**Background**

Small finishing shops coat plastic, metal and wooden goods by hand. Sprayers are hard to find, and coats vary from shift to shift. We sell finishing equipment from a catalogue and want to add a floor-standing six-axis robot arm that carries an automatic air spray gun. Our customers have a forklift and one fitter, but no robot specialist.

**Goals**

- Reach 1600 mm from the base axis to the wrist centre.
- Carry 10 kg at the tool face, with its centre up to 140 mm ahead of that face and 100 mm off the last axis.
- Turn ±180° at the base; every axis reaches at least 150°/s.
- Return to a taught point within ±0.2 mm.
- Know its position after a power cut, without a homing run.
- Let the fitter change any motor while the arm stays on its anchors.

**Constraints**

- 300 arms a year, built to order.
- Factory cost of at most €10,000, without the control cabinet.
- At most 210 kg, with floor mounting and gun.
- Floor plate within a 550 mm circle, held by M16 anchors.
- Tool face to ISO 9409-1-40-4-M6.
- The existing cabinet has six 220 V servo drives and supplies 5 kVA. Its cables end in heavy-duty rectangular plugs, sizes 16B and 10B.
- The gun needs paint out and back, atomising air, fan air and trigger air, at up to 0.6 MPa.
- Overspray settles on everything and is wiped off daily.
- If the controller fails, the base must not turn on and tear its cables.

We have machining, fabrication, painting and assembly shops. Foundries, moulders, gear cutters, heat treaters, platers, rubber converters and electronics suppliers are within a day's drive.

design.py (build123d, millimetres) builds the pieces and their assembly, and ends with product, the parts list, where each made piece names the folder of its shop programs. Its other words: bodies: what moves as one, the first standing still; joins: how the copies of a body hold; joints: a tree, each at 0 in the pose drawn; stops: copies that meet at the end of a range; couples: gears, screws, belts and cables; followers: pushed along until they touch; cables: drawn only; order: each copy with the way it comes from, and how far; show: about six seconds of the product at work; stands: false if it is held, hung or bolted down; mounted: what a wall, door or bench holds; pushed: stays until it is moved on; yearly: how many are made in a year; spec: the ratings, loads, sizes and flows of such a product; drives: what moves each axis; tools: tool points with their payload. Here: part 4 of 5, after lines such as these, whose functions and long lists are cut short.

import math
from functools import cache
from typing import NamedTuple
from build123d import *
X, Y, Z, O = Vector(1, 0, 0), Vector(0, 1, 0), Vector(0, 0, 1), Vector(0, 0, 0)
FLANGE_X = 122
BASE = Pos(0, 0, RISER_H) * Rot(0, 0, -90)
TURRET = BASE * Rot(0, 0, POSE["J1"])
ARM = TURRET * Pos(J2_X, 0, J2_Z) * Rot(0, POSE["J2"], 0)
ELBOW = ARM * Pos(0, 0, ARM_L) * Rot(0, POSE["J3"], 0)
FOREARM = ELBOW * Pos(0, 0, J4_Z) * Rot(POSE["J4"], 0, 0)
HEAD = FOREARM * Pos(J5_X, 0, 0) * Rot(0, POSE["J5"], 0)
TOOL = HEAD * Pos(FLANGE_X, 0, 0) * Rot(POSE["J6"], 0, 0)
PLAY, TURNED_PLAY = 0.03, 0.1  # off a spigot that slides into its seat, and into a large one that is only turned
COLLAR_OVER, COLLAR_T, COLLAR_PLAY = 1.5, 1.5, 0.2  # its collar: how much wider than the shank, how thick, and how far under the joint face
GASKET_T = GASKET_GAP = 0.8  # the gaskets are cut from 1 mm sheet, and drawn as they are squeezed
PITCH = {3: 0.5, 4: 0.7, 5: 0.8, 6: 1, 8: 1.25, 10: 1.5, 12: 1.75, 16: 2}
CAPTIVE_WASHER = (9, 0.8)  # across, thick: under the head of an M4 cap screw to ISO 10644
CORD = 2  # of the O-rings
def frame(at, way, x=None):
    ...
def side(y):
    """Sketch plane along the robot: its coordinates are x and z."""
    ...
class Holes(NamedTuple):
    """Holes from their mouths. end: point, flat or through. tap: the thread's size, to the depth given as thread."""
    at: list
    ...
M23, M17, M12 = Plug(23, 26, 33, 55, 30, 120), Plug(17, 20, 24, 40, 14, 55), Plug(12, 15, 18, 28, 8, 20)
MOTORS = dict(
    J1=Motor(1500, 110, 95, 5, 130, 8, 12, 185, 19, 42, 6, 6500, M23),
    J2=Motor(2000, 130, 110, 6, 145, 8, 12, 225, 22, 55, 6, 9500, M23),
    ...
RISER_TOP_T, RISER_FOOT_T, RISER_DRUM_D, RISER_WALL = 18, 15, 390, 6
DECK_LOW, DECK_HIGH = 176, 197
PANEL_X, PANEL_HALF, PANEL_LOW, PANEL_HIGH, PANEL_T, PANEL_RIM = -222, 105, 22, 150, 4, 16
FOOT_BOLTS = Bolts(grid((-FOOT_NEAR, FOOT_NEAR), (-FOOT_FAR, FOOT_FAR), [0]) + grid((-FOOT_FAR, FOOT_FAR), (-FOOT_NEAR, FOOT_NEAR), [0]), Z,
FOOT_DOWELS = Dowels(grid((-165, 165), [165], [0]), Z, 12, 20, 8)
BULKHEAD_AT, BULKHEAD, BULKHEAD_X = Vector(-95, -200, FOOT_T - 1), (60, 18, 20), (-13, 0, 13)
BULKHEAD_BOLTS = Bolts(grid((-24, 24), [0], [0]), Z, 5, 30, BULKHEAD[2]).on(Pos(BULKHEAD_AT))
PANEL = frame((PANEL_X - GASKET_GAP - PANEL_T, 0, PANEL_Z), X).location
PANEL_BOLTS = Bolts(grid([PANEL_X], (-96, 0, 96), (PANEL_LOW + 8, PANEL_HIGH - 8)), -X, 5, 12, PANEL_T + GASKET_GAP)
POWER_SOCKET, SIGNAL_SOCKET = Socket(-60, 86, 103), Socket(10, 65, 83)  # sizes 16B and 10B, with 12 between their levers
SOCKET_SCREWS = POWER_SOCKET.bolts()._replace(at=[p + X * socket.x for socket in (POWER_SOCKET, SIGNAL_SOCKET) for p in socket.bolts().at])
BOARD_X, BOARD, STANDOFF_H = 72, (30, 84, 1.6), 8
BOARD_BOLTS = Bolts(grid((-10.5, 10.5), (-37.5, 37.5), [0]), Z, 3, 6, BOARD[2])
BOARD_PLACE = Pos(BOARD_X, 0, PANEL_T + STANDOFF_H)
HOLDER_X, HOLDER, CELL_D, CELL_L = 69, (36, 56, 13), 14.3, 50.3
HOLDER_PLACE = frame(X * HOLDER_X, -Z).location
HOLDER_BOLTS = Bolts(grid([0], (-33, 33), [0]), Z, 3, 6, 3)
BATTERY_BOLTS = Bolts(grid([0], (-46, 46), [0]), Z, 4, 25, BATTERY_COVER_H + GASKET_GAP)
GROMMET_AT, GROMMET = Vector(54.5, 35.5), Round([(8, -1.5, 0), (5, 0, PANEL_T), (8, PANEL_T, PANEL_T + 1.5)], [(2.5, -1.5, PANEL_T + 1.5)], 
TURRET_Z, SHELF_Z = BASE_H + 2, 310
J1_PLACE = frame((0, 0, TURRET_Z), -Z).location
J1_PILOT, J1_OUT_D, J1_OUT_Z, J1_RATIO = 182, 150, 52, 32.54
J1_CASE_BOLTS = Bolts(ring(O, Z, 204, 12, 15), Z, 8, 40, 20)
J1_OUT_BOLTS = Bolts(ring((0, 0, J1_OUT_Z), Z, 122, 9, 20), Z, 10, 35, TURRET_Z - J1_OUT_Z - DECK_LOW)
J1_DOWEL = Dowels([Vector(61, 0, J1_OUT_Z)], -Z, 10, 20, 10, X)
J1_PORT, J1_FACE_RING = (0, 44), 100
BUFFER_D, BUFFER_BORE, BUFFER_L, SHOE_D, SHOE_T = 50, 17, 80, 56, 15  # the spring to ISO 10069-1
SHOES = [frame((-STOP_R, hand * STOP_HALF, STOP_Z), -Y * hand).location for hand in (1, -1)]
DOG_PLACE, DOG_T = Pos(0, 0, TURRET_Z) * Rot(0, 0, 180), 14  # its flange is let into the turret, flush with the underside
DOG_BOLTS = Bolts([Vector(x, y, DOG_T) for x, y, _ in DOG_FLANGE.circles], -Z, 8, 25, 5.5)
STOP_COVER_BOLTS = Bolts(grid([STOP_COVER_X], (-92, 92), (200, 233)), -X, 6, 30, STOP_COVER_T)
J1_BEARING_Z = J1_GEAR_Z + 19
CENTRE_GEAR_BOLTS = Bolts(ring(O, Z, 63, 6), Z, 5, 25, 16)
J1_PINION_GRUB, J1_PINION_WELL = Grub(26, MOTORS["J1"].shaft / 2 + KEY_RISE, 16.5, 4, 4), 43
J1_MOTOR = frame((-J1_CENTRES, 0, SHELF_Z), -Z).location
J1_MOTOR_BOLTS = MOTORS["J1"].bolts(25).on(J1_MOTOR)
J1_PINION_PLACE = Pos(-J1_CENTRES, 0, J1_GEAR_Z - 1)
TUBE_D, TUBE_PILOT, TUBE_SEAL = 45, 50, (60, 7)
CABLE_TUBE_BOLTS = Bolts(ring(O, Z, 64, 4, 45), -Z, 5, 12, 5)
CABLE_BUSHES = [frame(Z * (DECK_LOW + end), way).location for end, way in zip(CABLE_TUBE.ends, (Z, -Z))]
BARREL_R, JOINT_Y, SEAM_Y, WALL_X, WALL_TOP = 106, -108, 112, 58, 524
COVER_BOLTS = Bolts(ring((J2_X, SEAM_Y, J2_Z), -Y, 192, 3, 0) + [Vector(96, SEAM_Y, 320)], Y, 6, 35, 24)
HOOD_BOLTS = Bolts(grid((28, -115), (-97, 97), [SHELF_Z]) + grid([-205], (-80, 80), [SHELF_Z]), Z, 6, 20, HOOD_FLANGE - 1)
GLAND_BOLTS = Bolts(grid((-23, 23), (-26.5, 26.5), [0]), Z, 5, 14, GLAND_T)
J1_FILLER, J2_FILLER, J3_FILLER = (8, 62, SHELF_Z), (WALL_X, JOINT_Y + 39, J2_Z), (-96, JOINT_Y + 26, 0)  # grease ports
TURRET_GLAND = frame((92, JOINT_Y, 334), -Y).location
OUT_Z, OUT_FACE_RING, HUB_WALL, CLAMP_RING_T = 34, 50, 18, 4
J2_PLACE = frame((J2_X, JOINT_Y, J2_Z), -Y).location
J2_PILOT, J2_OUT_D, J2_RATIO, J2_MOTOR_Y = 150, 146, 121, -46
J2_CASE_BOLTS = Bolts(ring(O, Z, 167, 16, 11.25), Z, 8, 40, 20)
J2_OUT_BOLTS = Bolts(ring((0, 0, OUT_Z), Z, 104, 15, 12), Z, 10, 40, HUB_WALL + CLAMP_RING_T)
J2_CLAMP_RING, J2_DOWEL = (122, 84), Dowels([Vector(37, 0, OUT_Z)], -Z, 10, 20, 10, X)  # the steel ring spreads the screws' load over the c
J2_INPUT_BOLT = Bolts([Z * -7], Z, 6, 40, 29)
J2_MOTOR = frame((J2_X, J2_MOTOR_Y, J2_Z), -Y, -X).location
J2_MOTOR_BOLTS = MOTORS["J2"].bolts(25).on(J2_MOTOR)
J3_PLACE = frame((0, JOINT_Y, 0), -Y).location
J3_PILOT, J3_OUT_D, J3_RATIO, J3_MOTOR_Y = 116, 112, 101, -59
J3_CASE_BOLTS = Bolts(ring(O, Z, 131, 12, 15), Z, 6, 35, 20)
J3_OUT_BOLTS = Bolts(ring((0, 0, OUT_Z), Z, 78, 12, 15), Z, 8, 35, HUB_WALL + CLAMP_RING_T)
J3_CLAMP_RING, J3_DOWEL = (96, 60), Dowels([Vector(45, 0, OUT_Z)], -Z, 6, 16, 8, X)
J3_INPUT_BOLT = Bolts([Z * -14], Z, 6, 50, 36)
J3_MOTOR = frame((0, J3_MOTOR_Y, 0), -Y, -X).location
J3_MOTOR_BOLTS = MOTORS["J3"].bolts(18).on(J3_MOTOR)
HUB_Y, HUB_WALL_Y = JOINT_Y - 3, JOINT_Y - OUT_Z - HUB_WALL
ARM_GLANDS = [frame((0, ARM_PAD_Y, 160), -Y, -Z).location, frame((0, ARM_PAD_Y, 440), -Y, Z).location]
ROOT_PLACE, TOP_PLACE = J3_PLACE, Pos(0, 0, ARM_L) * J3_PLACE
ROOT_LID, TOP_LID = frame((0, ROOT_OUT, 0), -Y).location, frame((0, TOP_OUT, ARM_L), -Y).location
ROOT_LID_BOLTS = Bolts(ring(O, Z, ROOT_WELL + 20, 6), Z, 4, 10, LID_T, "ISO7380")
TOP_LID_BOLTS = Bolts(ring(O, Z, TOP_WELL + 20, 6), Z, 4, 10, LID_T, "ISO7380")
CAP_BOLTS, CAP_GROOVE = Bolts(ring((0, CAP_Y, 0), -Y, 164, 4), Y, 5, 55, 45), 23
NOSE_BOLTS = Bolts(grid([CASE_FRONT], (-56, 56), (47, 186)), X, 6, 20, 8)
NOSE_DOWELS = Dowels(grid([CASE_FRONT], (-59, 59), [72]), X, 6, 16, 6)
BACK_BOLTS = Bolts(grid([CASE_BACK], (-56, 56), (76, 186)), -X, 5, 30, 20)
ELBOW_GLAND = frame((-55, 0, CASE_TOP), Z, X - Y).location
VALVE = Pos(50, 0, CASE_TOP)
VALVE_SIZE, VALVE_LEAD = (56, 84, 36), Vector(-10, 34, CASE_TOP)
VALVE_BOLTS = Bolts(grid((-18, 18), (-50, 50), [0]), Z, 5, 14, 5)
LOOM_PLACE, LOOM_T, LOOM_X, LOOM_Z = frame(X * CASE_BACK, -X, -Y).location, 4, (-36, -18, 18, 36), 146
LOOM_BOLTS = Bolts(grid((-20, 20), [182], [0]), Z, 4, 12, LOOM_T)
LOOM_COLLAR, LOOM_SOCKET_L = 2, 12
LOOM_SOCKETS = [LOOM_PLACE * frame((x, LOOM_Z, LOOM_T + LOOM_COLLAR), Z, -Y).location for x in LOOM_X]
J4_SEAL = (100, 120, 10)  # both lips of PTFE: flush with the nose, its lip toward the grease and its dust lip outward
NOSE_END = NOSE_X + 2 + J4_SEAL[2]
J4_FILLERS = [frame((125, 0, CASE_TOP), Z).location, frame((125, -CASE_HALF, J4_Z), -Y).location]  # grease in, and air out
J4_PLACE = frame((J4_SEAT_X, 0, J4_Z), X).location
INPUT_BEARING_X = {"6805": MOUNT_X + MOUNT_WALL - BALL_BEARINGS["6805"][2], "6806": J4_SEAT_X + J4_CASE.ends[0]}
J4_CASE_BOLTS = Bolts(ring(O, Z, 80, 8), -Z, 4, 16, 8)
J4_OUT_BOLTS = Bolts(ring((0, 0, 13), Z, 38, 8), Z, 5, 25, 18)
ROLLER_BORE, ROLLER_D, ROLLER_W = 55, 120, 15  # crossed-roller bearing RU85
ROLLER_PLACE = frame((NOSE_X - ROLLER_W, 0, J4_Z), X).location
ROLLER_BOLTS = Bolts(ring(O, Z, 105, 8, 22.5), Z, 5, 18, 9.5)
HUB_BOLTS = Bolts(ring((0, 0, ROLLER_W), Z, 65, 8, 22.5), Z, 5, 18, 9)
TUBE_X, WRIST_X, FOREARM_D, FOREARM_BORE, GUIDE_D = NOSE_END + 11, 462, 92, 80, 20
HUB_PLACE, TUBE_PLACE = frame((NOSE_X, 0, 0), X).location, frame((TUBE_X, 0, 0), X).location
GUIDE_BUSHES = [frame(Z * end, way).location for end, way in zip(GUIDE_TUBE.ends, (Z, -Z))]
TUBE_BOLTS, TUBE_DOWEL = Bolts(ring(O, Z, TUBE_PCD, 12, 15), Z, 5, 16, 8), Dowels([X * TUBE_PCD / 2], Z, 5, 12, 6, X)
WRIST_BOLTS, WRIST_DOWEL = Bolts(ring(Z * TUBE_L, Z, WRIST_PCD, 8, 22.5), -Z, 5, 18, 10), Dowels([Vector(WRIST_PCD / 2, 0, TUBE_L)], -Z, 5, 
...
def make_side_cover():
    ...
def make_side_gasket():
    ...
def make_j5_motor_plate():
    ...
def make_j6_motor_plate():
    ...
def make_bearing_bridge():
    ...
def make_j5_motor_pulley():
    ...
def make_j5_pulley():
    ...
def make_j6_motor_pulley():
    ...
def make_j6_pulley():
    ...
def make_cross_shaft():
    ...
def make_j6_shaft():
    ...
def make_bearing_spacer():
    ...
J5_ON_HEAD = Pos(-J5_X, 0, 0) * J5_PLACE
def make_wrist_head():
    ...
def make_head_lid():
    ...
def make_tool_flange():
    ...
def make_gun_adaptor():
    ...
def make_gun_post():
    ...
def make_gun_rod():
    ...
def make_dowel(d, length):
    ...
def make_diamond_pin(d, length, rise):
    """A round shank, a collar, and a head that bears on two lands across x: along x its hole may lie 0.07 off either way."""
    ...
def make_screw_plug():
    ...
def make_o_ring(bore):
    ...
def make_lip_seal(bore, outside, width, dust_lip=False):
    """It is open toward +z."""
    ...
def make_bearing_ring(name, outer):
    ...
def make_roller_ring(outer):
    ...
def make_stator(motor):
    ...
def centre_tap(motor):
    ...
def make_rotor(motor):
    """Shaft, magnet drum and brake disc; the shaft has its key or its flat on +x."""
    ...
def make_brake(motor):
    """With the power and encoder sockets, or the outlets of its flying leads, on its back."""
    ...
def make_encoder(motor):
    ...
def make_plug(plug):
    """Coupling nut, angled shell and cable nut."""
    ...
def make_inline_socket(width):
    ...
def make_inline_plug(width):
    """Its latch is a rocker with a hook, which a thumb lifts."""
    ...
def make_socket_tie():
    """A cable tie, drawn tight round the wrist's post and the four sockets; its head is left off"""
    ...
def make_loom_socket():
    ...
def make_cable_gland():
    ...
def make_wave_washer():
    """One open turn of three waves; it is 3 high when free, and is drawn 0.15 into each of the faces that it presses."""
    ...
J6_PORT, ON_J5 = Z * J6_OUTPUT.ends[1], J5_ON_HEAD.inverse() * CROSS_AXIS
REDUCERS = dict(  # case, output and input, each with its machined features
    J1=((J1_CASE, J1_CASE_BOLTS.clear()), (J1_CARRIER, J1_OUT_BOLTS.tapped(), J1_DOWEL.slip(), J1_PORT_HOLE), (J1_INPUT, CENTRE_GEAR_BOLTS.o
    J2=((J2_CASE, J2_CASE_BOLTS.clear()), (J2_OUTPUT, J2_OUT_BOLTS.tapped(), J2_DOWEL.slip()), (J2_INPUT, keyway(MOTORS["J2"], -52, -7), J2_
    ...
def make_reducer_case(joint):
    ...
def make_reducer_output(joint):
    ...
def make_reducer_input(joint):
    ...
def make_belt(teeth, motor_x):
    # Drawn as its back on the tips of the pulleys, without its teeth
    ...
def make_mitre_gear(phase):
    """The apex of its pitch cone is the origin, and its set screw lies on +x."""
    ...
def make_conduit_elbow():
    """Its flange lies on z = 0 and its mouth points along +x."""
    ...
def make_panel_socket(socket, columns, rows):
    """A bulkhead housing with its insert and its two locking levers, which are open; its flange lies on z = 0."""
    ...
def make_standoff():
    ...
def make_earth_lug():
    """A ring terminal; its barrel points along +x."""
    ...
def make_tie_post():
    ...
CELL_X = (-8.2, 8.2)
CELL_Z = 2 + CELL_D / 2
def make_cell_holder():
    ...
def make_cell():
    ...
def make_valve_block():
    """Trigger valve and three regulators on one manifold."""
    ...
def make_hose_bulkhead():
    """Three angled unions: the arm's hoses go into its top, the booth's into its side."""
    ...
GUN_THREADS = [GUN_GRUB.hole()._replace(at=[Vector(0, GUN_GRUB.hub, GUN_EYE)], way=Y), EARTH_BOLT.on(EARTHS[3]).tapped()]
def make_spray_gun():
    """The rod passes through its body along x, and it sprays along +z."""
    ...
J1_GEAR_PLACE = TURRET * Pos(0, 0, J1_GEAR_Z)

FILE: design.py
HUB_AT, TUBE_AT = FOREARM * HUB_PLACE, FOREARM * TUBE_PLACE
INPUT_BEARING_AT = {name: ELBOW * frame(J4_AT + X * x, X).location for name, x in INPUT_BEARING_X.items()}
CROSS_AT, J6_SHAFT_AT = HEAD * CROSS_AXIS, HEAD * J6_AXIS
J5_PULLEY_AT = FOREARM * Pos(J5_AT) * CROSS_AXIS
J5_DRIVER_AT, J6_DRIVER_AT = (FOREARM * frame(X * x, Y, -X).location for x in (J5_MOTOR_X, J6_MOTOR_X))
FLANGE_AT = TOOL * J6_AXIS
PANEL_AT, HOLDER_AT = BASE * PANEL, BASE * PANEL * HOLDER_PLACE
EARTHS_AT = [link * place for link, place in zip((BASE, ARM, ELBOW, FLANGE_AT * GUN_PLACE), EARTHS)]
GLANDS = [TURRET * TURRET_GLAND, ARM * ARM_GLANDS[0], ARM * ARM_GLANDS[1], ELBOW * ELBOW_GLAND]
MOTOR_AT = dict(J1=TURRET * J1_MOTOR, J2=TURRET * J2_MOTOR, J3=ELBOW * J3_MOTOR, J4=ELBOW * J4_MOTOR, J5=FOREARM * J5_MOTOR, J6=FOREARM * J6_MOTOR)
REDUCER_AT = dict(  # case, output and input
    J1=(TURRET * J1_PLACE, BASE * J1_PLACE, TURRET * J1_PLACE),
    J2=(TURRET * J2_PLACE, ARM * ROOT_PLACE, TURRET * J2_PLACE * Rot(0, 0, 180)),
    J3=(ELBOW * J3_PLACE, ARM * TOP_PLACE, ELBOW * J3_PLACE * Rot(0, 0, 180)),
    J4=(ELBOW * J4_PLACE, HUB_AT * ON_HUB[0], ELBOW * J4_PLACE * Rot(0, 0, 90)),
    J5=(FOREARM * J5_PLACE, HEAD * J5_ON_HEAD, FOREARM * J5_PLACE),
    J6=(HEAD * J6_PLACE, FLANGE_AT * Pos(0, 0, SNOUT_X - FLANGE_X), HEAD * J6_PLACE),
)
SCREWS = {  # each set where it sits
    "Foot bolt": FOOT_BOLTS.on(BASE),
    "Panel screw": PANEL_BOLTS.on(BASE),
    "Socket screw": SOCKET_SCREWS.on(PANEL_AT),
    "Board screw": BOARD_BOLTS.on(PANEL_AT * BOARD_PLACE),
    "Holder screw": HOLDER_BOLTS.on(HOLDER_AT),
    "Battery cover screw": BATTERY_BOLTS.on(HOLDER_AT),
    "Bulkhead screw": BULKHEAD_BOLTS.on(BASE),
    "Cable tube screw": CABLE_TUBE_BOLTS.on(BASE * Pos(0, 0, DECK_LOW)),
    "Base earth screw": EARTH_BOLT.on(EARTHS_AT[0]),
    "Arm earth screw": EARTH_BOLT.on(EARTHS_AT[1]),
    "Elbow earth screw": EARTH_BOLT.on(EARTHS_AT[2]),
    "Gun earth screw": EARTH_BOLT.on(EARTHS_AT[3]),
    "Stop dog screw": DOG_BOLTS.on(TURRET * DOG_PLACE),
    "Stop cover screw": STOP_COVER_BOLTS.on(BASE),
    "J1 carrier screw": J1_OUT_BOLTS.on(BASE * J1_PLACE),
    "J1 case screw": J1_CASE_BOLTS.on(TURRET * J1_PLACE),
    "Centre gear screw": CENTRE_GEAR_BOLTS.on(J1_GEAR_PLACE),
    "J1 motor screw": J1_MOTOR_BOLTS.on(TURRET),
    "Hood screw": HOOD_BOLTS.on(TURRET),
    "J2 case screw": J2_CASE_BOLTS.on(TURRET * J2_PLACE),
    "J2 input screw": J2_INPUT_BOLT.on(TURRET * J2_PLACE),
    "J2 motor screw": J2_MOTOR_BOLTS.on(TURRET),
    "Shoulder cover screw": COVER_BOLTS.on(TURRET),
    "Turret conduit screw": GLAND_BOLTS.on(GLANDS[0]),
    "J2 output screw": J2_OUT_BOLTS.on(ARM * ROOT_PLACE),
    "J3 output screw": J3_OUT_BOLTS.on(ARM * TOP_PLACE),
    "Root lid screw": ROOT_LID_BOLTS.on(ARM * ROOT_LID),
    "Top lid screw": TOP_LID_BOLTS.on(ARM * TOP_LID),
    "Arm conduit screw": GLAND_BOLTS.on(GLANDS[1])._replace(at=GLAND_BOLTS.on(GLANDS[1]).at + GLAND_BOLTS.on(GLANDS[2]).at),
    "J3 case screw": J3_CASE_BOLTS.on(ELBOW * J3_PLACE),
    "J3 input screw": J3_INPUT_BOLT.on(ELBOW * J3_PLACE),
    "J3 motor screw": J3_MOTOR_BOLTS.on(ELBOW),
    "Cap screw": CAP_BOLTS.on(ELBOW),
    "Back cover screw": BACK_BOLTS.on(ELBOW),
    "Loom plate screw": LOOM_BOLTS.on(ELBOW * LOOM_PLACE),
    "Elbow conduit screw": GLAND_BOLTS.on(GLANDS[3]),
    "Valve screw": VALVE_BOLTS.on(ELBOW * VALVE),
    "J4 housing screw": NOSE_BOLTS.on(ELBOW),
    "J4 case screw": J4_CASE_BOLTS.on(ELBOW * J4_PLACE),
    "J4 bearing screw": ROLLER_BOLTS.on(ELBOW * ROLLER_PLACE),
    "J4 mount screw": MOUNT_BOLTS.on(ELBOW),
    "J4 motor screw": J4_MOTOR_BOLTS.on(ELBOW),
    "J4 output screw": J4_OUT_BOLTS.on(HUB_AT * ON_HUB[0]),
    "Hub screw": HUB_BOLTS.on(HUB_AT * ON_HUB[1]),
    "Tube screw": TUBE_BOLTS.on(TUBE_AT),
    "Wrist screw": WRIST_BOLTS.on(TUBE_AT),
    "J5 case screw": J5_CASE_BOLTS.on(FOREARM * J5_PLACE),
    "J5 motor screw": J5_MOTOR_BOLTS.on(MOTOR_AT["J5"]),
    "J6 motor screw": J6_MOTOR_BOLTS.on(MOTOR_AT["J6"]),
    "J5 plate screw": J5_PLATE_BOLTS.on(FOREARM * J5_PLATE),
    "J6 plate screw": J6_PLATE_BOLTS.on(FOREARM * J6_PLATE),
    "J5 pulley screw": J5_PULLEY_BOLTS.on(J5_PULLEY_AT),
    "Bridge screw": BRIDGE_BOLTS.on(J5_PULLEY_AT),
    "Belt cover screw": BELT_COVER_BOLTS.on(FOREARM),
    "Side cover screw": SIDE_COVER_BOLTS.on(FOREARM),
    "J5 output screw": J5_OUT_BOLTS.on(HEAD * J5_ON_HEAD),
    "Head lid screw": HEAD_LID_BOLTS.on(HEAD * HEAD_LID),
    "J6 case screw": J6_CASE_BOLTS.on(HEAD * J6_PLACE),
    "J6 input screw": J6_INPUT_BOLT.on(HEAD * J6_PLACE),
    "Flange screw": FLANGE_BOLTS.on(FLANGE_AT),
    "Adaptor screw": ADAPTOR_BOLTS.on(FLANGE_AT),
    "Post screw": POST_BOLT.on(FLANGE_AT),
}
GRUBS = {
    "J1 pinion set screw": (TURRET * J1_PINION_PLACE, J1_PINION_GRUB),
    "J4 wheel set screw": (ELBOW * J4_WHEEL_PLACE, J4_WHEEL_GRUB),
    "J4 pinion set screw": (ELBOW * J4_PINION_PLACE, J4_PINION_GRUB),
    "J5 motor pulley set screw": (J5_DRIVER_AT, J5_MOTOR_PULLEY.grub),
    "J6 motor pulley set screw": (J6_DRIVER_AT, J6_MOTOR_PULLEY.grub),
    "J6 pulley set screw": (CROSS_AT, J6_PULLEY.grub),
    "Driving mitre set screw": (CROSS_AT, MITRE_GRUB),
    "Driven mitre set screw": (J6_SHAFT_AT, MITRE_GRUB),
    "Rod set screw": (FLANGE_AT * Rot(0, 0, 90), ROD_GRUB),
    "Gun set screw": (FLANGE_AT * GUN_PLACE * Rot(0, 0, 90), GUN_GRUB),
}
DOWELS = {  # each set where it sits, and the piece that it is pressed into
    "Foot dowel": (FOOT_DOWELS.round_pin().on(BASE), "Riser top"), "Foot diamond pin": (FOOT_DOWELS.diamond_pin().on(BASE), "Riser top"),
    "Housing dowel": (NOSE_DOWELS.round_pin().on(ELBOW), "Elbow"), "Housing diamond pin": (NOSE_DOWELS.diamond_pin().on(ELBOW), "Elbow"),
    "Mount dowel": (MOUNT_DOWELS.round_pin().on(ELBOW), "J4 housing"), "Mount diamond pin": (MOUNT_DOWELS.diamond_pin().on(ELBOW), "J4 housing"),
    "J1 dowel": (J1_DOWEL.on(BASE * J1_PLACE), "Base"), "Flange dowel": (FLANGE_DOWEL.on(FLANGE_AT), "Gun adaptor"),
    "J2 dowel": (J2_DOWEL.on(ARM * ROOT_PLACE), "Upper arm"), "J3 dowel": (J3_DOWEL.on(ARM * TOP_PLACE), "Upper arm"),
    "Tube dowel": (TUBE_DOWEL.on(TUBE_AT), "J4 hub"), "Wrist dowel": (WRIST_DOWEL.on(TUBE_AT), "Wrist body"), "J5 dowel": (J5_DOWEL.on(HEAD * J5_ON_HEAD), "Wrist head"),
}
PLUGS = {  # each kind, and the sockets that it sits on
    **{f"{joint} {kind} plug": (motor.plug, [MOTOR_AT[joint] * motor.socket(hand)]) for joint, motor in MOTORS.items() if motor.plug
       for kind, hand in (("power", 1), ("encoder", -1))},
    "Loom power plug": (M12, [ELBOW * place for place in LOOM_SOCKETS[:2]]), "Loom encoder plug": (M12, [ELBOW * place for place in LOOM_SOCKETS[2:]]),
}
GREASE_PLUGS = [BASE * frame((*J1_PORT[::-1], DECK_LOW), -Z).location, TURRET * Pos(*J1_FILLER), TURRET * frame(J2_FILLER, -X).location,
                ARM * frame(Y * HUB_WALL_Y, -Y).location, ARM * frame(TOP_AT + Y * HUB_WALL_Y, -Y).location, ELBOW * frame(Vector(J3_FILLER) + X * 2, -X).location,
                REDUCER_AT["J6"][1] * Pos(J6_PORT), *(ELBOW * place for place in J4_FILLERS)]
ON_OUTPUT = frame(Y * (JOINT_Y - OUT_Z + 0.25 * CORD), Y).location
O_RINGS = {  # where each lies, and its bore
    "J1 case O-ring": (TURRET * J1_PLACE, J1_PILOT), "J1 motor O-ring": (TURRET * frame(J1_MOTOR.position, Z).location, MOTORS["J1"].pilot),
    "J2 case O-ring": (TURRET * J2_PLACE, J2_PILOT), "J2 motor O-ring": (TURRET * frame(J2_MOTOR.position, Y).location, MOTORS["J2"].pilot),
    "J3 case O-ring": (ELBOW * J3_PLACE, J3_PILOT), "J3 motor O-ring": (ELBOW * frame(J3_MOTOR.position, Y).location, MOTORS["J3"].pilot),
    "Cable tube O-ring": (BASE * frame(Z * DECK_LOW, -Z).location, TUBE_PILOT), "J1 carrier O-ring": (BASE * Pos(0, 0, TURRET_Z - J1_OUT_Z + 0.25 * CORD), J1_FACE_RING),
    "J2 output O-ring": (ARM * ON_OUTPUT, OUT_FACE_RING), "J3 output O-ring": (ARM * Pos(TOP_AT) * ON_OUTPUT, OUT_FACE_RING),
}


def o_ring(name):
    place, bore = O_RINGS[name]
    return place * Pos(0, 0, -0.65 * CORD) * make_o_ring(bore)


def grub(name):
    place, spec = GRUBS[name]
    return place * spec.screw()


def plugs(name):
    kind, sockets = PLUGS[name]
    return [place * make_plug(kind) for place in sockets]


def coupling(name, make):
    width, place = COUPLINGS[name]
    return FOREARM * place * make(width)


def dowels(name):
    return DOWELS[name][0].pins()


if __name__ == "__main__":
    assembly = Compound(children=[
        BASE * make_base(),  # Base-1
        BASE * make_riser_top(),  # Riser top-1
        Pos(0, 0, RISER_FOOT_T) * make_riser_drum(),  # Riser drum-1
        Pos(0, 0, 0) * make_riser_foot(),  # Riser foot-1
        PANEL_AT * make_connector_panel(),  # Connector panel-1
        PANEL_AT * Pos(0, 0, PANEL_T + GASKET_GAP - GASKET_T) * make_panel_gasket(),  # Panel gasket-1
        PANEL_AT * Pos(POWER_SOCKET.x, 0, 0) * make_panel_socket(POWER_SOCKET, 3, 6),  # Power socket-1
        PANEL_AT * Pos(SIGNAL_SOCKET.x, 0, 0) * make_panel_socket(SIGNAL_SOCKET, 6, 7),  # Signal socket-1
        PANEL_AT * BOARD_PLACE * make_battery_board(),  # Battery board-1
        *[PANEL_AT * Pos(p + X * BOARD_X) * make_standoff() for p in BOARD_BOLTS.at],  # Standoff
        HOLDER_AT * make_cell_holder(),  # Cell holder-1
        *[HOLDER_AT * frame((x, -CELL_L / 2, CELL_Z), Y).location * make_cell() for x in CELL_X],  # Cell
        HOLDER_AT * make_battery_cover(),  # Battery cover-1
        HOLDER_AT * make_battery_gasket(),  # Battery gasket-1
        PANEL_AT * Pos(GROMMET_AT) * turned(GROMMET),  # Grommet-1
        BASE * Pos(BULKHEAD_AT) * make_hose_bulkhead(),  # Hose bulkhead-1
        BASE * SHOES[0] * Pos(0, 0, SHOE_T) * make_stop_buffer(),  # Stop buffer-1
        *[BASE * place * make_stop_shoe() for place in SHOES],  # Stop shoe
        BASE * make_stop_cover(),  # Stop cover-1
        TURRET * DOG_PLACE * make_stop_dog(),  # Stop dog-1
        BASE * Pos(0, 0, DECK_LOW) * make_cable_tube(),  # Cable tube-1
        *[BASE * place * make_cable_bush() for place in CABLE_BUSHES],  # Cable bush
        TURRET * make_turret(),  # Turret-1
        TURRET * make_hood(),  # Hood-1
        TURRET * make_shoulder_cover(),  # Shoulder cover-1
        TURRET * side(SEAM_Y + GASKET_T).location * make_shoulder_gasket(),  # Shoulder gasket-1
        J1_GEAR_PLACE * make_centre_gear(),  # Centre gear-1
        TURRET * J1_PINION_PLACE * make_j1_pinion(),  # J1 pinion-1
        TURRET * Pos(0, 0, J1_BEARING_Z) * make_bearing_ring("6816", False),  # Centre bearing inner-1
        TURRET * Pos(0, 0, J1_BEARING_Z) * make_bearing_ring("6816", True),  # Centre bearing outer-1
        TURRET * frame((0, 0, SHELF_Z), -Z).location * make_lip_seal(TUBE_D, *TUBE_SEAL),  # J1 lip seal-1
        ARM * make_upper_arm(),  # Upper arm-1
        ARM * ROOT_PLACE * Pos(0, 0, OUT_Z + HUB_WALL) * make_j2_clamp_ring(),  # J2 clamp ring-1
        ARM * TOP_PLACE * Pos(0, 0, OUT_Z + HUB_WALL) * make_j3_clamp_ring(),  # J3 clamp ring-1
        ARM * ROOT_LID * make_root_lid(),  # Root lid-1
        ARM * TOP_LID * make_top_lid(),  # Top lid-1
        *[place * make_conduit_elbow() for place in GLANDS],  # Conduit elbow
        ELBOW * make_elbow(),  # Elbow-1
        ELBOW * make_elbow_cap(),  # Elbow cap-1
        ELBOW * make_back_cover(),  # Back cover-1
        ELBOW * VALVE * make_valve_block(),  # Valve block-1
        ELBOW * Pos(VALVE_LEAD) * make_cable_gland(),  # Valve gland-1
        ELBOW * LOOM_PLACE * make_loom_plate(),  # Loom plate-1
        *[ELBOW * place * make_loom_socket() for place in LOOM_SOCKETS[:2]],  # Loom power socket
        *[ELBOW * place * make_loom_socket() for place in LOOM_SOCKETS[2:]],  # Loom encoder socket
        ELBOW * make_j4_housing(),  # J4 housing-1
        ELBOW * make_j4_motor_mount(),  # J4 motor mount-1
        ELBOW * frame(J4_AT + X * GUIDE_SEAL_X, X).location * make_lip_seal(GUIDE_D, *GUIDE_SEAL),  # J4 lip seal-1
        INPUT_BEARING_AT["6805"] * make_bearing_ring("6805", False),  # J4 mount bearing inner-1
        INPUT_BEARING_AT["6805"] * make_bearing_ring("6805", True),  # J4 mount bearing outer-1

        INPUT_BEARING_AT["6806"] * make_bearing_ring("6806", False),  # J4 cover bearing inner-1
        INPUT_BEARING_AT["6806"] * make_bearing_ring("6806", True),  # J4 cover bearing outer-1
        ELBOW * J4_WHEEL_PLACE * make_j4_wheel(),  # J4 wheel-1
        ELBOW * J4_PINION_PLACE * make_j4_pinion(),  # J4 pinion-1
        ELBOW * ROLLER_PLACE * make_roller_ring(True),  # J4 bearing outer-1
        HUB_AT * ON_HUB[1] * make_roller_ring(False),  # J4 bearing inner-1
        ELBOW * frame(J4_AT + X * NOSE_END, -X).location * make_lip_seal(*J4_SEAL, dust_lip=True),  # J4 output seal-1
        HUB_AT * make_j4_hub(),  # J4 hub-1
        HUB_AT * make_seal_sleeve(),  # Seal sleeve-1
        HUB_AT * make_guide_tube(),  # Guide tube-1
        *[HUB_AT * place * make_guide_bush() for place in GUIDE_BUSHES],  # Guide bush
        TUBE_AT * make_forearm_tube(),  # Forearm tube-1
        FOREARM * make_wrist_body(),  # Wrist body-1
        FOREARM * make_belt_cover(),  # Belt cover-1
        FOREARM * side(CHEEK_OUT + GASKET_T).location * make_belt_gasket(),  # Belt gasket-1
        FOREARM * side(BODY_FAR - GASKET_GAP).location * make_side_cover(),  # Side cover-1
        FOREARM * side(BODY_FAR).location * make_side_gasket(),  # Side gasket-1
        FOREARM * J5_PLATE * make_j5_motor_plate(),  # J5 motor plate-1
        FOREARM * J6_PLATE * make_j6_motor_plate(),  # J6 motor plate-1
        J5_DRIVER_AT * make_j5_motor_pulley(),  # J5 motor pulley-1
        J5_PULLEY_AT * make_j5_pulley(),  # J5 pulley-1
        J5_PULLEY_AT * make_bearing_bridge(),  # Bearing bridge-1
        J6_DRIVER_AT * make_j6_motor_pulley(),  # J6 motor pulley-1
        CROSS_AT * make_j6_pulley(),  # J6 pulley-1
        FOREARM * side(J5_BELT_Y).location * make_belt(J5_TEETH, J5_MOTOR_X),  # J5 belt-1
        FOREARM * side(J6_BELT_Y).location * make_belt(J6_TEETH, J6_MOTOR_X),  # J6 belt-1
        HEAD * make_wrist_head(),  # Wrist head-1
        HEAD * HEAD_LID * make_head_lid(),  # Head lid-1
        CROSS_AT * make_cross_shaft(),  # Cross shaft-1
        *[CROSS_AT * Pos(0, 0, y) * make_bearing_ring("698", False) for y in (CROSS_BEARING_Y, BRIDGE_BEARING_Y)],  # Cross bearing inner
        *[CROSS_AT * Pos(0, 0, y) * make_bearing_ring("698", True) for y in (CROSS_BEARING_Y, BRIDGE_BEARING_Y)],  # Cross bearing outer
        CROSS_AT * make_mitre_gear(0),  # Driving mitre gear-1
        J6_SHAFT_AT * make_mitre_gear(0.5),  # Driven mitre gear-1
        J6_SHAFT_AT * make_j6_shaft(),  # J6 shaft-1
        J6_SHAFT_AT * make_bearing_spacer(),  # Bearing spacer-1
        *[place * turned(SHIM) for place in (CROSS_AT, J6_SHAFT_AT)],  # Mitre shim
        J6_SHAFT_AT * Pos(0, 0, WAVE_X) * make_wave_washer(),  # Wave washer-1
        *[J6_SHAFT_AT * Pos(0, 0, x) * make_bearing_ring("6200", False) for x in J6_BEARING_X],  # J6 bearing inner
        *[J6_SHAFT_AT * Pos(0, 0, x) * make_bearing_ring("6200", True) for x in J6_BEARING_X],  # J6 bearing outer
        FLANGE_AT * make_tool_flange(),  # Tool flange-1
        FLANGE_AT * make_gun_adaptor(),  # Gun adaptor-1
        FLANGE_AT * make_gun_post(),  # Gun post-1
        FLANGE_AT * Pos(POST_PIN[0] - Z * 6) * make_dowel(4, 12),  # Post dowel-1
        FLANGE_AT * frame((0, 0, ROD_Z), X).location * make_gun_rod(),  # Gun rod-1
        FLANGE_AT * GUN_PLACE * make_spray_gun(),  # Spray gun-1
        *[place * make_screw_plug() for place in GREASE_PLUGS],  # Grease plug
        *[BASE * Pos(p - Z) * make_screw_plug() for p in DECK_HOLES.at],  # Deck plug
        *[place * make_earth_lug() for place in EARTHS_AT],  # Earth lug
        *[link * place * make_tie_post() for link, place in zip((PANEL_AT, TURRET, ELBOW * LOOM_PLACE, FOREARM), TIE_POSTS)],  # Tie post
        *dowels("Foot dowel"),  # Foot dowel
        *dowels("Foot diamond pin"),  # Foot diamond pin
        *dowels("Housing dowel"),  # Housing dowel
        *dowels("Housing diamond pin"),  # Housing diamond pin
        *dowels("Mount dowel"),  # Mount dowel
        *dowels("Mount diamond pin"),  # Mount diamond pin
        *dowels("Flange dowel"),  # Flange dowel
        *dowels("J1 dowel"),  # J1 dowel
        *dowels("J2 dowel"),  # J2 dowel
        *dowels("J3 dowel"),  # J3 dowel
        *dowels("Tube dowel"),  # Tube dowel
        *dowels("Wrist dowel"),  # Wrist dowel
        *dowels("J5 dowel"),  # J5 dowel
        *plugs("J1 power plug"),  # J1 power plug
        *plugs("J1 encoder plug"),  # J1 encoder plug
        *plugs("J2 power plug"),  # J2 power plug
        *plugs("J2 encoder plug"),  # J2 encoder plug
        *plugs("J3 power plug"),  # J3 power plug
        *plugs("J3 encoder plug"),  # J3 encoder plug
        *plugs("J4 power plug"),  # J4 power plug
        *plugs("J4 encoder plug"),  # J4 encoder plug
        coupling("J5 power", make_inline_socket),  # J5 power socket-1
        coupling("J5 power", make_inline_plug),  # J5 power plug-1
        coupling("J5 encoder", make_inline_socket),  # J5 encoder socket-1
        coupling("J5 encoder", make_inline_plug),  # J5 encoder plug-1
        coupling("J6 power", make_inline_socket),  # J6 power socket-1
        coupling("J6 power", make_inline_plug),  # J6 power plug-1
        coupling("J6 encoder", make_inline_socket),  # J6 encoder socket-1
        coupling("J6 encoder", make_inline_plug),  # J6 encoder plug-1
        FOREARM * frame(X * (COUPLING_X + SOCKET_L - 7), X).location * make_socket_tie(),  # Socket tie-1
        *plugs("Loom power plug"),  # Loom power plug
        *plugs("Loom encoder plug"),  # Loom encoder plug
        MOTOR_AT["J1"] * make_stator(MOTORS["J1"]),  # J1 stator-1
        MOTOR_AT["J1"] * make_rotor(MOTORS["J1"]),  # J1 rotor-1
        MOTOR_AT["J1"] * make_brake(MOTORS["J1"]),  # J1 brake-1
        MOTOR_AT["J1"] * make_encoder(MOTORS["J1"]),  # J1 encoder-1
        REDUCER_AT["J1"][0] * make_reducer_case("J1"),  # J1 reducer case-1
        REDUCER_AT["J1"][1] * make_reducer_output("J1"),  # J1 reducer output-1
        REDUCER_AT["J1"][2] * make_reducer_input("J1"),  # J1 reducer input-1
        MOTOR_AT["J2"] * make_stator(MOTORS["J2"]),  # J2 stator-1
        MOTOR_AT["J2"] * make_rotor(MOTORS["J2"]),  # J2 rotor-1
        MOTOR_AT["J2"] * make_brake(MOTORS["J2"]),  # J2 brake-1
        MOTOR_AT["J2"] * make_encoder(MOTORS["J2"]),  # J2 encoder-1
        REDUCER_AT["J2"][0] * make_reducer_case("J2"),  # J2 reducer case-1
        REDUCER_AT["J2"][1] * make_reducer_output("J2"),  # J2 reducer output-1
        REDUCER_AT["J2"][2] * make_reducer_input("J2"),  # J2 reducer input-1
        MOTOR_AT["J3"] * make_stator(MOTORS["J3"]),  # J3 stator-1
        MOTOR_AT["J3"] * make_rotor(MOTORS["J3"]),  # J3 rotor-1
        MOTOR_AT["J3"] * make_brake(MOTORS["J3"]),  # J3 brake-1
        MOTOR_AT["J3"] * make_encoder(MOTORS["J3"]),  # J3 encoder-1
        REDUCER_AT["J3"][0] * make_reducer_case("J3"),  # J3 reducer case-1
        REDUCER_AT["J3"][1] * make_reducer_output("J3"),  # J3 reducer output-1
        REDUCER_AT["J3"][2] * make_reducer_input("J3"),  # J3 reducer input-1
        MOTOR_AT["J4"] * make_stator(MOTORS["J4"]),  # J4 stator-1
        MOTOR_AT["J4"] * make_rotor(MOTORS["J4"]),  # J4 rotor-1
        MOTOR_AT["J4"] * make_brake(MOTORS["J4"]),  # J4 brake-1
        MOTOR_AT["J4"] * make_encoder(MOTORS["J4"]),  # J4 encoder-1
        REDUCER_AT["J4"][0] * make_reducer_case("J4"),  # J4 reducer case-1
        REDUCER_AT["J4"][1] * make_reducer_output("J4"),  # J4 reducer output-1
        REDUCER_AT["J4"][2] * make_reducer_input("J4"),  # J4 reducer input-1
        MOTOR_AT["J5"] * make_stator(MOTORS["J5"]),  # J5 stator-1
        MOTOR_AT["J5"] * make_rotor(MOTORS["J5"]),  # J5 rotor-1
        MOTOR_AT["J5"] * make_brake(MOTORS["J5"]),  # J5 brake-1
        MOTOR_AT["J5"] * make_encoder(MOTORS["J5"]),  # J5 encoder-1
        REDUCER_AT["J5"][0] * make_reducer_case("J5"),  # J5 reducer case-1
        REDUCER_AT["J5"][1] * make_reducer_output("J5"),  # J5 reducer output-1
        REDUCER_AT["J5"][2] * make_reducer_input("J5"),  # J5 reducer input-1
        MOTOR_AT["J6"] * make_stator(MOTORS["J6"]),  # J6 stator-1
        MOTOR_AT["J6"] * make_rotor(MOTORS["J6"]),  # J6 rotor-1
        MOTOR_AT["J6"] * make_brake(MOTORS["J6"]),  # J6 brake-1
        MOTOR_AT["J6"] * make_encoder(MOTORS["J6"]),  # J6 encoder-1
        REDUCER_AT["J6"][0] * make_reducer_case("J6"),  # J6 reducer case-1
        REDUCER_AT["J6"][1] * make_reducer_output("J6"),  # J6 reducer output-1
        REDUCER_AT["J6"][2] * make_reducer_input("J6"),  # J6 reducer input-1
        o_ring("J1 case O-ring"),  # J1 case O-ring-1
        o_ring("J1 motor O-ring"),  # J1 motor O-ring-1
        o_ring("J2 case O-ring"),  # J2 case O-ring-1
        o_ring("J2 motor O-ring"),  # J2 motor O-ring-1
        o_ring("J3 case O-ring"),  # J3 case O-ring-1
        o_ring("J3 motor O-ring"),  # J3 motor O-ring-1
        o_ring("Cable tube O-ring"),  # Cable tube O-ring-1
        o_ring("J1 carrier O-ring"),  # J1 carrier O-ring-1
        o_ring("J2 output O-ring"),  # J2 output O-ring-1
        o_ring("J3 output O-ring"),  # J3 output O-ring-1
        grub("J1 pinion set screw"),  # J1 pinion set screw-1
        grub("J4 wheel set screw"),  # J4 wheel set screw-1
        grub("J4 pinion set screw"),  # J4 pinion set screw-1
        grub("J5 motor pulley set screw"),  # J5 motor pulley set screw-1
        grub("J6 motor pulley set screw"),  # J6 motor pulley set screw-1
        grub("J6 pulley set screw"),  # J6 pulley set screw-1
        grub("Driving mitre set screw"),  # Driving mitre set screw-1
        grub("Driven mitre set screw"),  # Driven mitre set screw-1
        grub("Rod set screw"),  # Rod set screw-1
        grub("Gun set screw"),  # Gun set screw-1
        *SCREWS["Foot bolt"].screws(),  # Foot bolt
        *SCREWS["Panel screw"].screws(),  # Panel screw
        *SCREWS["Socket screw"].screws(),  # Socket screw
        *SCREWS["Board screw"].screws(),  # Board screw
        *SCREWS["Holder screw"].screws(),  # Holder screw
        *SCREWS["Battery cover screw"].screws(),  # Battery cover screw
        *SCREWS["Bulkhead screw"].screws(),  # Bulkhead screw
        *SCREWS["Cable tube screw"].screws(),  # Cable tube screw
        *SCREWS["Base earth screw"].screws(),  # Base earth screw
        *SCREWS["Arm earth screw"].screws(),  # Arm earth screw
        *SCREWS["Elbow earth screw"].screws(),  # Elbow earth screw
        *SCREWS["Gun earth screw"].screws(),  # Gun earth screw
        *SCREWS["Stop dog screw"].screws(),  # Stop dog screw
        *SCREWS["Stop cover screw"].screws(),  # Stop cover screw
        *SCREWS["J1 carrier screw"].screws(),  # J1 carrier screw
        *SCREWS["J1 case screw"].screws(),  # J1 case screw
        *SCREWS["Centre gear screw"].screws(),  # Centre gear screw
        *SCREWS["J1 motor screw"].screws(),  # J1 motor screw
        *SCREWS["Hood screw"].screws(),  # Hood screw
        *SCREWS["J2 case screw"].screws(),  # J2 case screw
        *SCREWS["J2 input screw"].screws(),  # J2 input screw
        *SCREWS["J2 motor screw"].screws(),  # J2 motor screw
        *SCREWS["Shoulder cover screw"].screws(),  # Shoulder cover screw
        *SCREWS["Turret conduit screw"].screws(),  # Turret conduit screw
        *SCREWS["J2 output screw"].screws(),  # J2 output screw
        *SCREWS["J3 output screw"].screws(),  # J3 output screw
        *SCREWS["Root lid screw"].screws(),  # Root lid screw
        *SCREWS["Top lid screw"].screws(),  # Top lid screw
        *SCREWS["Arm conduit screw"].screws(),  # Arm conduit screw
        *SCREWS["J3 case screw"].screws(),  # J3 case screw
        *SCREWS["J3 input screw"].screws(),  # J3 input screw
        *SCREWS["J3 motor screw"].screws(),  # J3 motor screw
        *SCREWS["Cap screw"].screws(),  # Cap screw
        *SCREWS["Back cover screw"].screws(),  # Back cover screw
        *SCREWS["Loom plate screw"].screws(),  # Loom plate screw
        *SCREWS["Elbow conduit screw"].screws(),  # Elbow conduit screw
        *SCREWS["Valve screw"].screws(),  # Valve screw
        *SCREWS["J4 housing screw"].screws(),  # J4 housing screw
        *SCREWS["J4 case screw"].screws(),  # J4 case screw
        *SCREWS["J4 bearing screw"].screws(),  # J4 bearing screw
        *SCREWS["J4 mount screw"].screws(),  # J4 mount screw
        *SCREWS["J4 motor screw"].screws(),  # J4 motor screw
        *SCREWS["J4 output screw"].screws(),  # J4 output screw
        *SCREWS["Hub screw"].screws(),  # Hub screw
        *SCREWS["Tube screw"].screws(),  # Tube screw
        *SCREWS["Wrist screw"].screws(),  # Wrist screw
        *SCREWS["J5 case screw"].screws(),  # J5 case screw
        *SCREWS["J5 motor screw"].screws(),  # J5 motor screw
        *SCREWS["J6 motor screw"].screws(),  # J6 motor screw
        *SCREWS["J5 plate screw"].screws(),  # J5 plate screw
        *SCREWS["J6 plate screw"].screws(),  # J6 plate screw
        *SCREWS["J5 pulley screw"].screws(),  # J5 pulley screw
        *SCREWS["Bridge screw"].screws(),  # Bridge screw
        *SCREWS["Belt cover screw"].screws(),  # Belt cover screw
        *SCREWS["Side cover screw"].screws(),  # Side cover screw
        *SCREWS["J5 output screw"].screws(),  # J5 output screw
        *SCREWS["Head lid screw"].screws(),  # Head lid screw
        *SCREWS["J6 case screw"].screws(),  # J6 case screw
        *SCREWS["J6 input screw"].screws(),  # J6 input screw
        *SCREWS["Flange screw"].screws(),  # Flange screw
        *SCREWS["Adaptor screw"].screws(),  # Adaptor screw
        *SCREWS["Post screw"].screws(),  # Post screw
    ])


# ---------------------------------------------------------------- product
ORANGE, SLATE = "#f4512a paint", "#26333d paint"
# Screws are class 12.9 at the reducers and 8.8 elsewhere, all with thread locker, which also seals the holes that are tapped through.
# Hood, cap, back cover, lids and the J4 and J6 gear cases are bedded on flange sealant; this film is not drawn
# The foundry delivers the A356 links heat treated to T6
A356, ALLOY, GEAR_STEEL, SHAFT_STEEL, MILD = "aluminium A356", "aluminium 6061-T6", "case-hardening steel 16MnCr5", "alloy steel 42CrMo4", "mild steel S235"
MADE = {
    **dict.fromkeys(["Riser top", "Riser drum", "Riser foot"], (MILD, SLATE)),
    "Base": ("ductile iron", ORANGE),
    **dict.fromkeys(["Turret", "Hood", "Shoulder cover", "Upper arm", "Elbow", "Elbow cap", "Back cover", "J4 housing", "Wrist body", "Belt cover", "Wrist head"], (A356, ORANGE)),
    **dict.fromkeys(["Root lid", "Top lid", "Head lid", "Side cover"], ("aluminium 5052-H32", ORANGE)),
    **dict.fromkeys(["Forearm tube", "J4 hub"], (ALLOY, ORANGE)),
    **dict.fromkeys(["J4 motor mount", "J5 motor pulley", "J5 pulley", "J6 motor pulley", "J6 pulley", "Bearing spacer", "Gun adaptor", "Gun post"], (ALLOY, "aluminium")),
    **dict.fromkeys(["Centre gear", "J1 pinion", "J4 wheel", "J4 pinion"], (GEAR_STEEL, "steel")),
    **dict.fromkeys(["Cross shaft", "J6 shaft"], (SHAFT_STEEL, "steel")),
    **dict.fromkeys(["Connector panel", "J5 motor plate", "Loom plate"], (MILD, "zinc steel")),
    **dict.fromkeys(["Panel gasket", "Shoulder gasket", "Belt gasket", "Side gasket"], ("expanded PTFE", "white plastic")),
    "Cable tube": ("steel C45", "blackened steel"),
    "Tool flange": ("steel C45", "blackened steel"),
    "Gun rod": ("stainless steel 303", "stainless steel"),
    "Battery board": ("FR4", "green plastic"),
    **dict.fromkeys(["J6 motor plate", "Bearing bridge", "Battery cover"], (ALLOY, "aluminium")),
    **dict.fromkeys(["J2 clamp ring", "J3 clamp ring"], ("steel C45", "blackened steel")),
    **dict.fromkeys(["Cable bush", "Guide bush"], ("acetal (POM)", "white plastic")),
    "Battery gasket": ("expanded PTFE", "white plastic"),
    "Stop dog": (SHAFT_STEEL, "blackened steel"),
    "Stop shoe": ("steel C45", "zinc steel"),
    "Stop cover": (ALLOY, ORANGE),
    "Guide tube": ("steel C45", "blackened steel"),
    "Seal sleeve": ("bearing steel 100Cr6", "steel"),
}


def bought(name, grams, material="steel", finish="steel", **more):
    return dict(bought=name, grams=round(grams, 1), material=material, finish=finish, **more)


def hole_threads(holes):
    return [dict(male=False, d=holes.tap, pitch=holes.pitch, **{"from": list(p), "to": list(p - holes.way * holes.thread)}) for p in holes.at]


def fine_thread(male, d, start, end):
    return dict(male=male, d=d, pitch=1, **{"from": [round(v, 3) for v in start], "to": [round(v, 3) for v in end]})


REDUCER_NAMES = dict(  # as ordered, and the grams of case, output and input
    J1=("hollow cycloidal reducer size 50C 32.54:1", 5800, 7800, 650), J2=("cycloidal reducer size 60N 121:1", 3100, 5500, 320),
    J3=("cycloidal reducer size 25 101:1", 1700, 2820, 180), J4=("hollow strain wave reducer size 20 50:1 with a long input shaft and a 6806 seat in its cover", 480, 235, 185),
    J5=("sealed hollow strain wave reducer size 17 80:1 with input and output bearings", 355, 280, 170), J6=("strain wave reducer size 14 80:1 with output bearing", 295, 190, 75))
PIECES = {name: dict(folder=name.lower().replace(" ", "_"), material=material, finish=finish) for name, (material, finish) in MADE.items()}
PIECES |= {name: dict(bought=f"{b.kind} M{b.size}x{b.length}", finish="blackened steel") for name, b in SCREWS.items()}
PIECES |= {name: dict(bought=f"ISO4026 M{g.size}x{g.length}") for name, (_, g) in GRUBS.items()}
PIECES |= {name: dict(bought=f"ORING {bore}x{CORD}", material="rubber FKM") for name, (_, bore) in O_RINGS.items()}
for name, (pins, _) in DOWELS.items():
    diamond = f"hardened diamond locating pin {pins.d} x {pins.length}, shank m6, collar {pins.d + COLLAR_OVER:g} x {COLLAR_T}, head {pins.d - PLAY:g} x {pins.rise}"
    PIECES[name] = bought(diamond, 0.00785 * make_diamond_pin(pins.d, pins.length, pins.rise).volume) if pins.relief else dict(bought=f"ISO2338 {pins.d}x{pins.length}")
for name, (kind, _) in PLUGS.items():
    poles = f"6 poles {kind.amps} A 250 V" if "power" in name else "8 poles for an encoder"
    PIECES[name] = bought(f"keyed angled plug M{kind.thread}, {poles}", kind.grams, "zinc", "nickel", threads=[fine_thread(False, kind.thread, Z, Z * kind.socket_l)])
for name in COUPLINGS:
    poles = "6 poles 5 A 250 V" if "power" in name else "8 poles for an encoder"
    PIECES |= {f"{name} {half}": bought(f"latching in-line {half}, coded for {name[:2]}, {poles}", 2, "PA6 V0", "black plastic") for half in ("socket", "plug")}
for joint, motor in MOTORS.items():
    unit = f"{joint} AC servo motor 220 V {motor.watts} W 3000 rpm (5000 at most), {motor.flange} flange, with 24 V brake and 17-bit absolute encoder" + ", flying leads" * (not motor.plug)
    for part, share, finish in (("stator", 0.58, "black paint"), ("rotor", 0.2, "steel"), ("brake", 0.18, "dark grey paint"), ("encoder", 0.04, "black plastic")):
        PIECES[f"{joint} {part}"] = bought(unit, share * motor.grams, finish=finish)
    PIECES[f"{joint} rotor"]["threads"] = hole_threads(centre_tap(motor)) if motor.key else []
    sockets = [motor.socket(hand).position for hand in (1, -1) if motor.plug]
    PIECES[f"{joint} brake"]["threads"] = [fine_thread(True, motor.plug.thread, p, p - Z * motor.plug.socket_l) for p in sockets]
    unit, *masses = REDUCER_NAMES[joint]
    for part, grams, (_, *features) in zip(("case", "output", "input"), masses, REDUCERS[joint]):
        threads = [t for f in features if isinstance(f, Holes) and f.tap for t in hole_threads(f)]
        PIECES[f"{joint} reducer {part}"] = bought(unit, grams, finish="blackened steel" if part == "case" else "steel", threads=threads)
PIECES |= {
    "Power socket": bought("heavy-duty bulkhead connector, size 16B, modules of 6 poles 40 A and 12 poles 16 A, 500 V, and earth", 300, "aluminium", "grey paint"),
    "Signal socket": bought("heavy-duty bulkhead connector, size 10B, 42 poles 10 A 250 V and earth", 200, "aluminium", "grey paint"),
    **{f"Loom {kind} socket": bought(f"keyed bulkhead socket M12, {poles}", 12, "zinc", "nickel",
                                     threads=[fine_thread(True, M12.thread, O, Z * M12.socket_l), fine_thread(True, M12.thread, -Z * LOOM_COLLAR, -Z * LOOM_SOCKET_L)])
       for kind, poles in (("power", f"6 poles {M12.amps} A 250 V"), ("encoder", "8 poles for an encoder"))},
    "Valve gland": dict(bought="GLAND M12", finish="black plastic"),
    "Grommet": bought("grommet for a 5 hole in 4 mm sheet", 1, "rubber CR", "black rubber"),
    "Hose bulkhead": bought("bulkhead block with three angled push-in unions for 6 and 8 hose", 150, "stainless steel 303", "stainless steel"),
    "Standoff": dict(bought=f"STANDOFF M3x{STANDOFF_H + PANEL_T}"),
    "Cell holder": bought("holder for two AA cells, with a plus lead for each, a common minus and a plug", 12, "PP", "black plastic"),
    "Cell": bought("primary cell ER14505, size AA, 3.6 V 2400 mAh", 18, finish="purple plastic"),  # lithium thionyl chloride
    "Centre bearing inner": bought("ball bearing 6816 80 x 100 x 10", 60),
    "Centre bearing outer": bought("ball bearing 6816 80 x 100 x 10", 90),
    "J4 bearing inner": bought("crossed roller bearing RU85 55 x 120 x 15", 380, threads=hole_threads(HUB_BOLTS.tapped(ROLLER_W))),
    "J4 bearing outer": bought("crossed roller bearing RU85 55 x 120 x 15", 620),
    **dict.fromkeys(["Cross bearing inner", "Cross bearing outer"], dict(bought="BEARING 698")),  # sealed on both sides, as are the 6200
    **dict.fromkeys(["J6 bearing inner", "J6 bearing outer"], dict(bought="BEARING 6200")),
    **dict.fromkeys(["J4 mount bearing inner", "J4 mount bearing outer"], dict(bought="BEARING 6805")),  # open, as is the 6806: both run in the gears' grease
    "J4 cover bearing inner": bought("ball bearing 6806 30 x 42 x 7", 9),
    "J4 cover bearing outer": bought("ball bearing 6806 30 x 42 x 7", 16),
    "J1 lip seal": bought("shaft seal 45 x 60 x 7", 14, "rubber FKM", "black rubber"),
    "J4 lip seal": bought("shaft seal 20 x 28 x 4", 3, "rubber FKM", "black rubber"),
    "J4 output seal": bought("shaft seal 100 x 120 x 10 with dust lip, both lips of PTFE, jacket of FKM", 55, "rubber FKM", "black rubber"),
    "Wave washer": bought(f"wave spring washer for a 30 bearing seat, {WAVE_WASHER[2]} thick, 3 high when free, 100 N at 1.5", 0.7, "spring steel", "blackened steel", flexible=True),
    "Stop buffer": bought(f"elastomer spring ISO 10069-1, {BUFFER_D} x {BUFFER_BORE} x {BUFFER_L}, polyurethane 95 Shore A", 165, "rubber PU", "red rubber"),
    "Socket tie": bought("cable tie 4.8 x 120", 0.6, "PA6", "white plastic", flexible=True),
    "Mitre shim": bought("shim ring DIN 988 8 x 14 x 0.5", 0.4),
    "Conduit elbow": bought("flanged 90 degree elbow for corrugated conduit 36", 70, "PA6", "black plastic"),
    "Valve block": bought("manifold with 24 V 2 W trigger valve and three air regulators", 600, "aluminium", "aluminium"),
    "Post dowel": dict(bought="ISO2338 4x12"),
    **{name: bought(f"socket cap screw M{b.size}x{b.length} with captive washer, ISO 10644", 2.4, finish="blackened steel",
                    threads=[fine_thread(True, b.size, -Z * CAPTIVE_WASHER[1], -Z * b.length) | dict(pitch=PITCH[b.size])]) for name, b in SCREWS.items() if b.kind == "ISO10644"},
    "J5 belt": bought(f"toothed belt HTD {J5_BELT}-5M-9", 18, "rubber CR", "black rubber"),
    "J6 belt": bought(f"toothed belt HTD {J6_BELT}-5M-9", 13, "rubber CR", "black rubber"),
    "Driving mitre gear": bought("hardened mitre gear, module 1.25, 20 teeth, bore 8, set screw on a gap", 35, threads=hole_threads(MITRE_GRUB.hole())),
    "Driven mitre gear": bought("hardened mitre gear, module 1.25, 20 teeth, bore 8, set screw on a tooth", 35, threads=hole_threads(MITRE_GRUB.hole())),
    "Spray gun": bought("automatic air spray gun, 1.0 nozzle", 480, "brass", "brass", threads=[t for holes in GUN_THREADS for t in hole_threads(holes)]),
    "Earth lug": bought("crimp ring terminal M5, 2.5 mm2", 1, "copper", "zinc steel"),
    "Tie post": bought(f"shoulder screw ISO 7379 8 x {TIE_POST_L}, M6", 39, finish="blackened steel", threads=[fine_thread(True, TIE_POST_STUD.size, O, -Z * TIE_POST_STUD.length)]),
    **{f"{kind} plug": bought("socket screw plug DIN 906 M10x1", 4, threads=[fine_thread(True, 10, O, -Z * 8)]) for kind in ("Grease", "Deck")},
}
COUNTS = {name: len(bolts.at) for name, bolts in SCREWS.items()} | {"Standoff": 4, "Cell": 2, "Deck plug": 4, "Stop shoe": 2}
COUNTS |= {f"Loom {kind} {part}": 2 for kind in ("power", "encoder") for part in ("socket", "plug")}


def copies(*names):
    """All copies of the pieces named; a name with its number stands for that copy alone."""
    return [copy for name in names for copy in ([name] if name.rpartition("-")[2].isdigit() else [f"{name}-{k + 1}" for k in range(COUNTS.get(name, 1))])]


def spot(place, *at):
    return [round(v, 4) for v in (place * Pos(*at)).position] if at else [round(v, 4) for v in place.position]


def heading(place, way):
    return [round(v, 7) for v in (place * Pos(Vector(way).normalized())).position - place.position]


def motor_case(joint):
    return [f"{joint} {part}" for part in ("stator", "brake", "encoder", "power plug", "encoder plug")]


BODIES = {
    "base": copies("Base"),
    "J1 stop": copies("Stop buffer", "Stop shoe"),
    "turret": copies("Turret", "Hood", "Hood screw", "Shoulder cover", "Shoulder gasket", "Shoulder cover screw", "J1 reducer case", "J1 case screw", "J1 case O-ring",
                     "Centre bearing outer", "J1 lip seal", *motor_case("J1"), "J1 motor screw", "J1 motor O-ring", "J2 reducer case", "J2 case screw", "J2 case O-ring",
                     *motor_case("J2"), "J2 motor screw", "J2 motor O-ring", "Conduit elbow-1", "Turret conduit screw", "Grease plug-2", "Grease plug-3", "Tie post-2",
                     "Stop dog", "Stop dog screw"),
    "upper arm": copies("Upper arm", "J2 reducer output", "J2 output screw", "J3 reducer output", "J3 output screw", "Root lid", "Root lid screw", "Top lid", "Top lid screw",
                        "Conduit elbow-2", "Conduit elbow-3", "Arm conduit screw", "Grease plug-4", "Grease plug-5", "J2 output O-ring", "J3 output O-ring",
                        "Earth lug-2", "Arm earth screw", "J2 clamp ring", "J3 clamp ring", "J2 dowel", "J3 dowel"),
    "elbow": copies("Elbow", "Elbow cap", "Cap screw", "Back cover", "Back cover screw", "J3 reducer case", "J3 case screw", "J3 case O-ring", *motor_case("J3"), "J3 motor screw",
                    "J3 motor O-ring", "Conduit elbow-4", "Elbow conduit screw", "Valve block", "Valve screw", "Grease plug-6", "J4 housing", "J4 housing screw", "Housing dowel",
                    "J4 reducer case", "J4 case screw", "J4 bearing outer", "J4 bearing screw", "J4 motor mount", "J4 mount screw", "Mount dowel", "J4 lip seal", "Tie post-3",
                    *motor_case("J4"), "J4 motor screw", "J4 output seal", "Grease plug-8", "Grease plug-9", "Valve gland", "Earth lug-3", "Elbow earth screw",
                    "Loom plate", "Loom plate screw", "Loom power socket", "Loom encoder socket", "Loom power plug", "Loom encoder plug",
                    "J4 mount bearing outer", "J4 cover bearing outer", "Housing diamond pin", "Mount diamond pin"),
    "forearm": copies("Forearm tube", "Tube screw", "J4 hub", "Hub screw", "J4 bearing inner", "J4 reducer output", "J4 output screw", "Guide tube", "Wrist body", "Wrist screw",
                      "Belt cover", "Belt gasket", "Belt cover screw", "Side cover", "Side gasket", "Side cover screw", "J5 reducer case", "J5 case screw", "J5 belt", "J6 belt",
                      *motor_case("J5"), "J5 motor plate", "J5 motor screw", "J5 plate screw", *motor_case("J6"), "J6 motor plate", "J6 motor screw", "J6 plate screw",
                      "Tube dowel", "Wrist dowel", "Bearing bridge", "Bridge screw", "Cross bearing outer-2", "Seal sleeve", "Guide bush-1", "Guide bush-2", "Tie post-4",
                      *(f"{name} socket" for name in COUPLINGS), "Socket tie"),
    "head": copies("Wrist head", "Head lid", "Head lid screw", "J5 reducer output", "J5 output screw", "Cross bearing outer-1", "J6 bearing outer-1", "J6 bearing outer-2",
                   "Bearing spacer", "Wave washer", "J6 reducer case", "J6 case screw", "J5 dowel"),
    "tool": copies("Tool flange", "Flange screw", "J6 reducer output", "Grease plug-7", "Gun adaptor", "Adaptor screw", "Flange dowel", "Gun post", "Post screw", "Post dowel", "Gun rod",
                   "Rod set screw", "Spray gun", "Gun set screw", "Earth lug-4", "Gun earth screw"),
    "J1 centre gear": copies("Centre gear", "Centre gear screw", "J1 reducer input", "Centre bearing inner"),
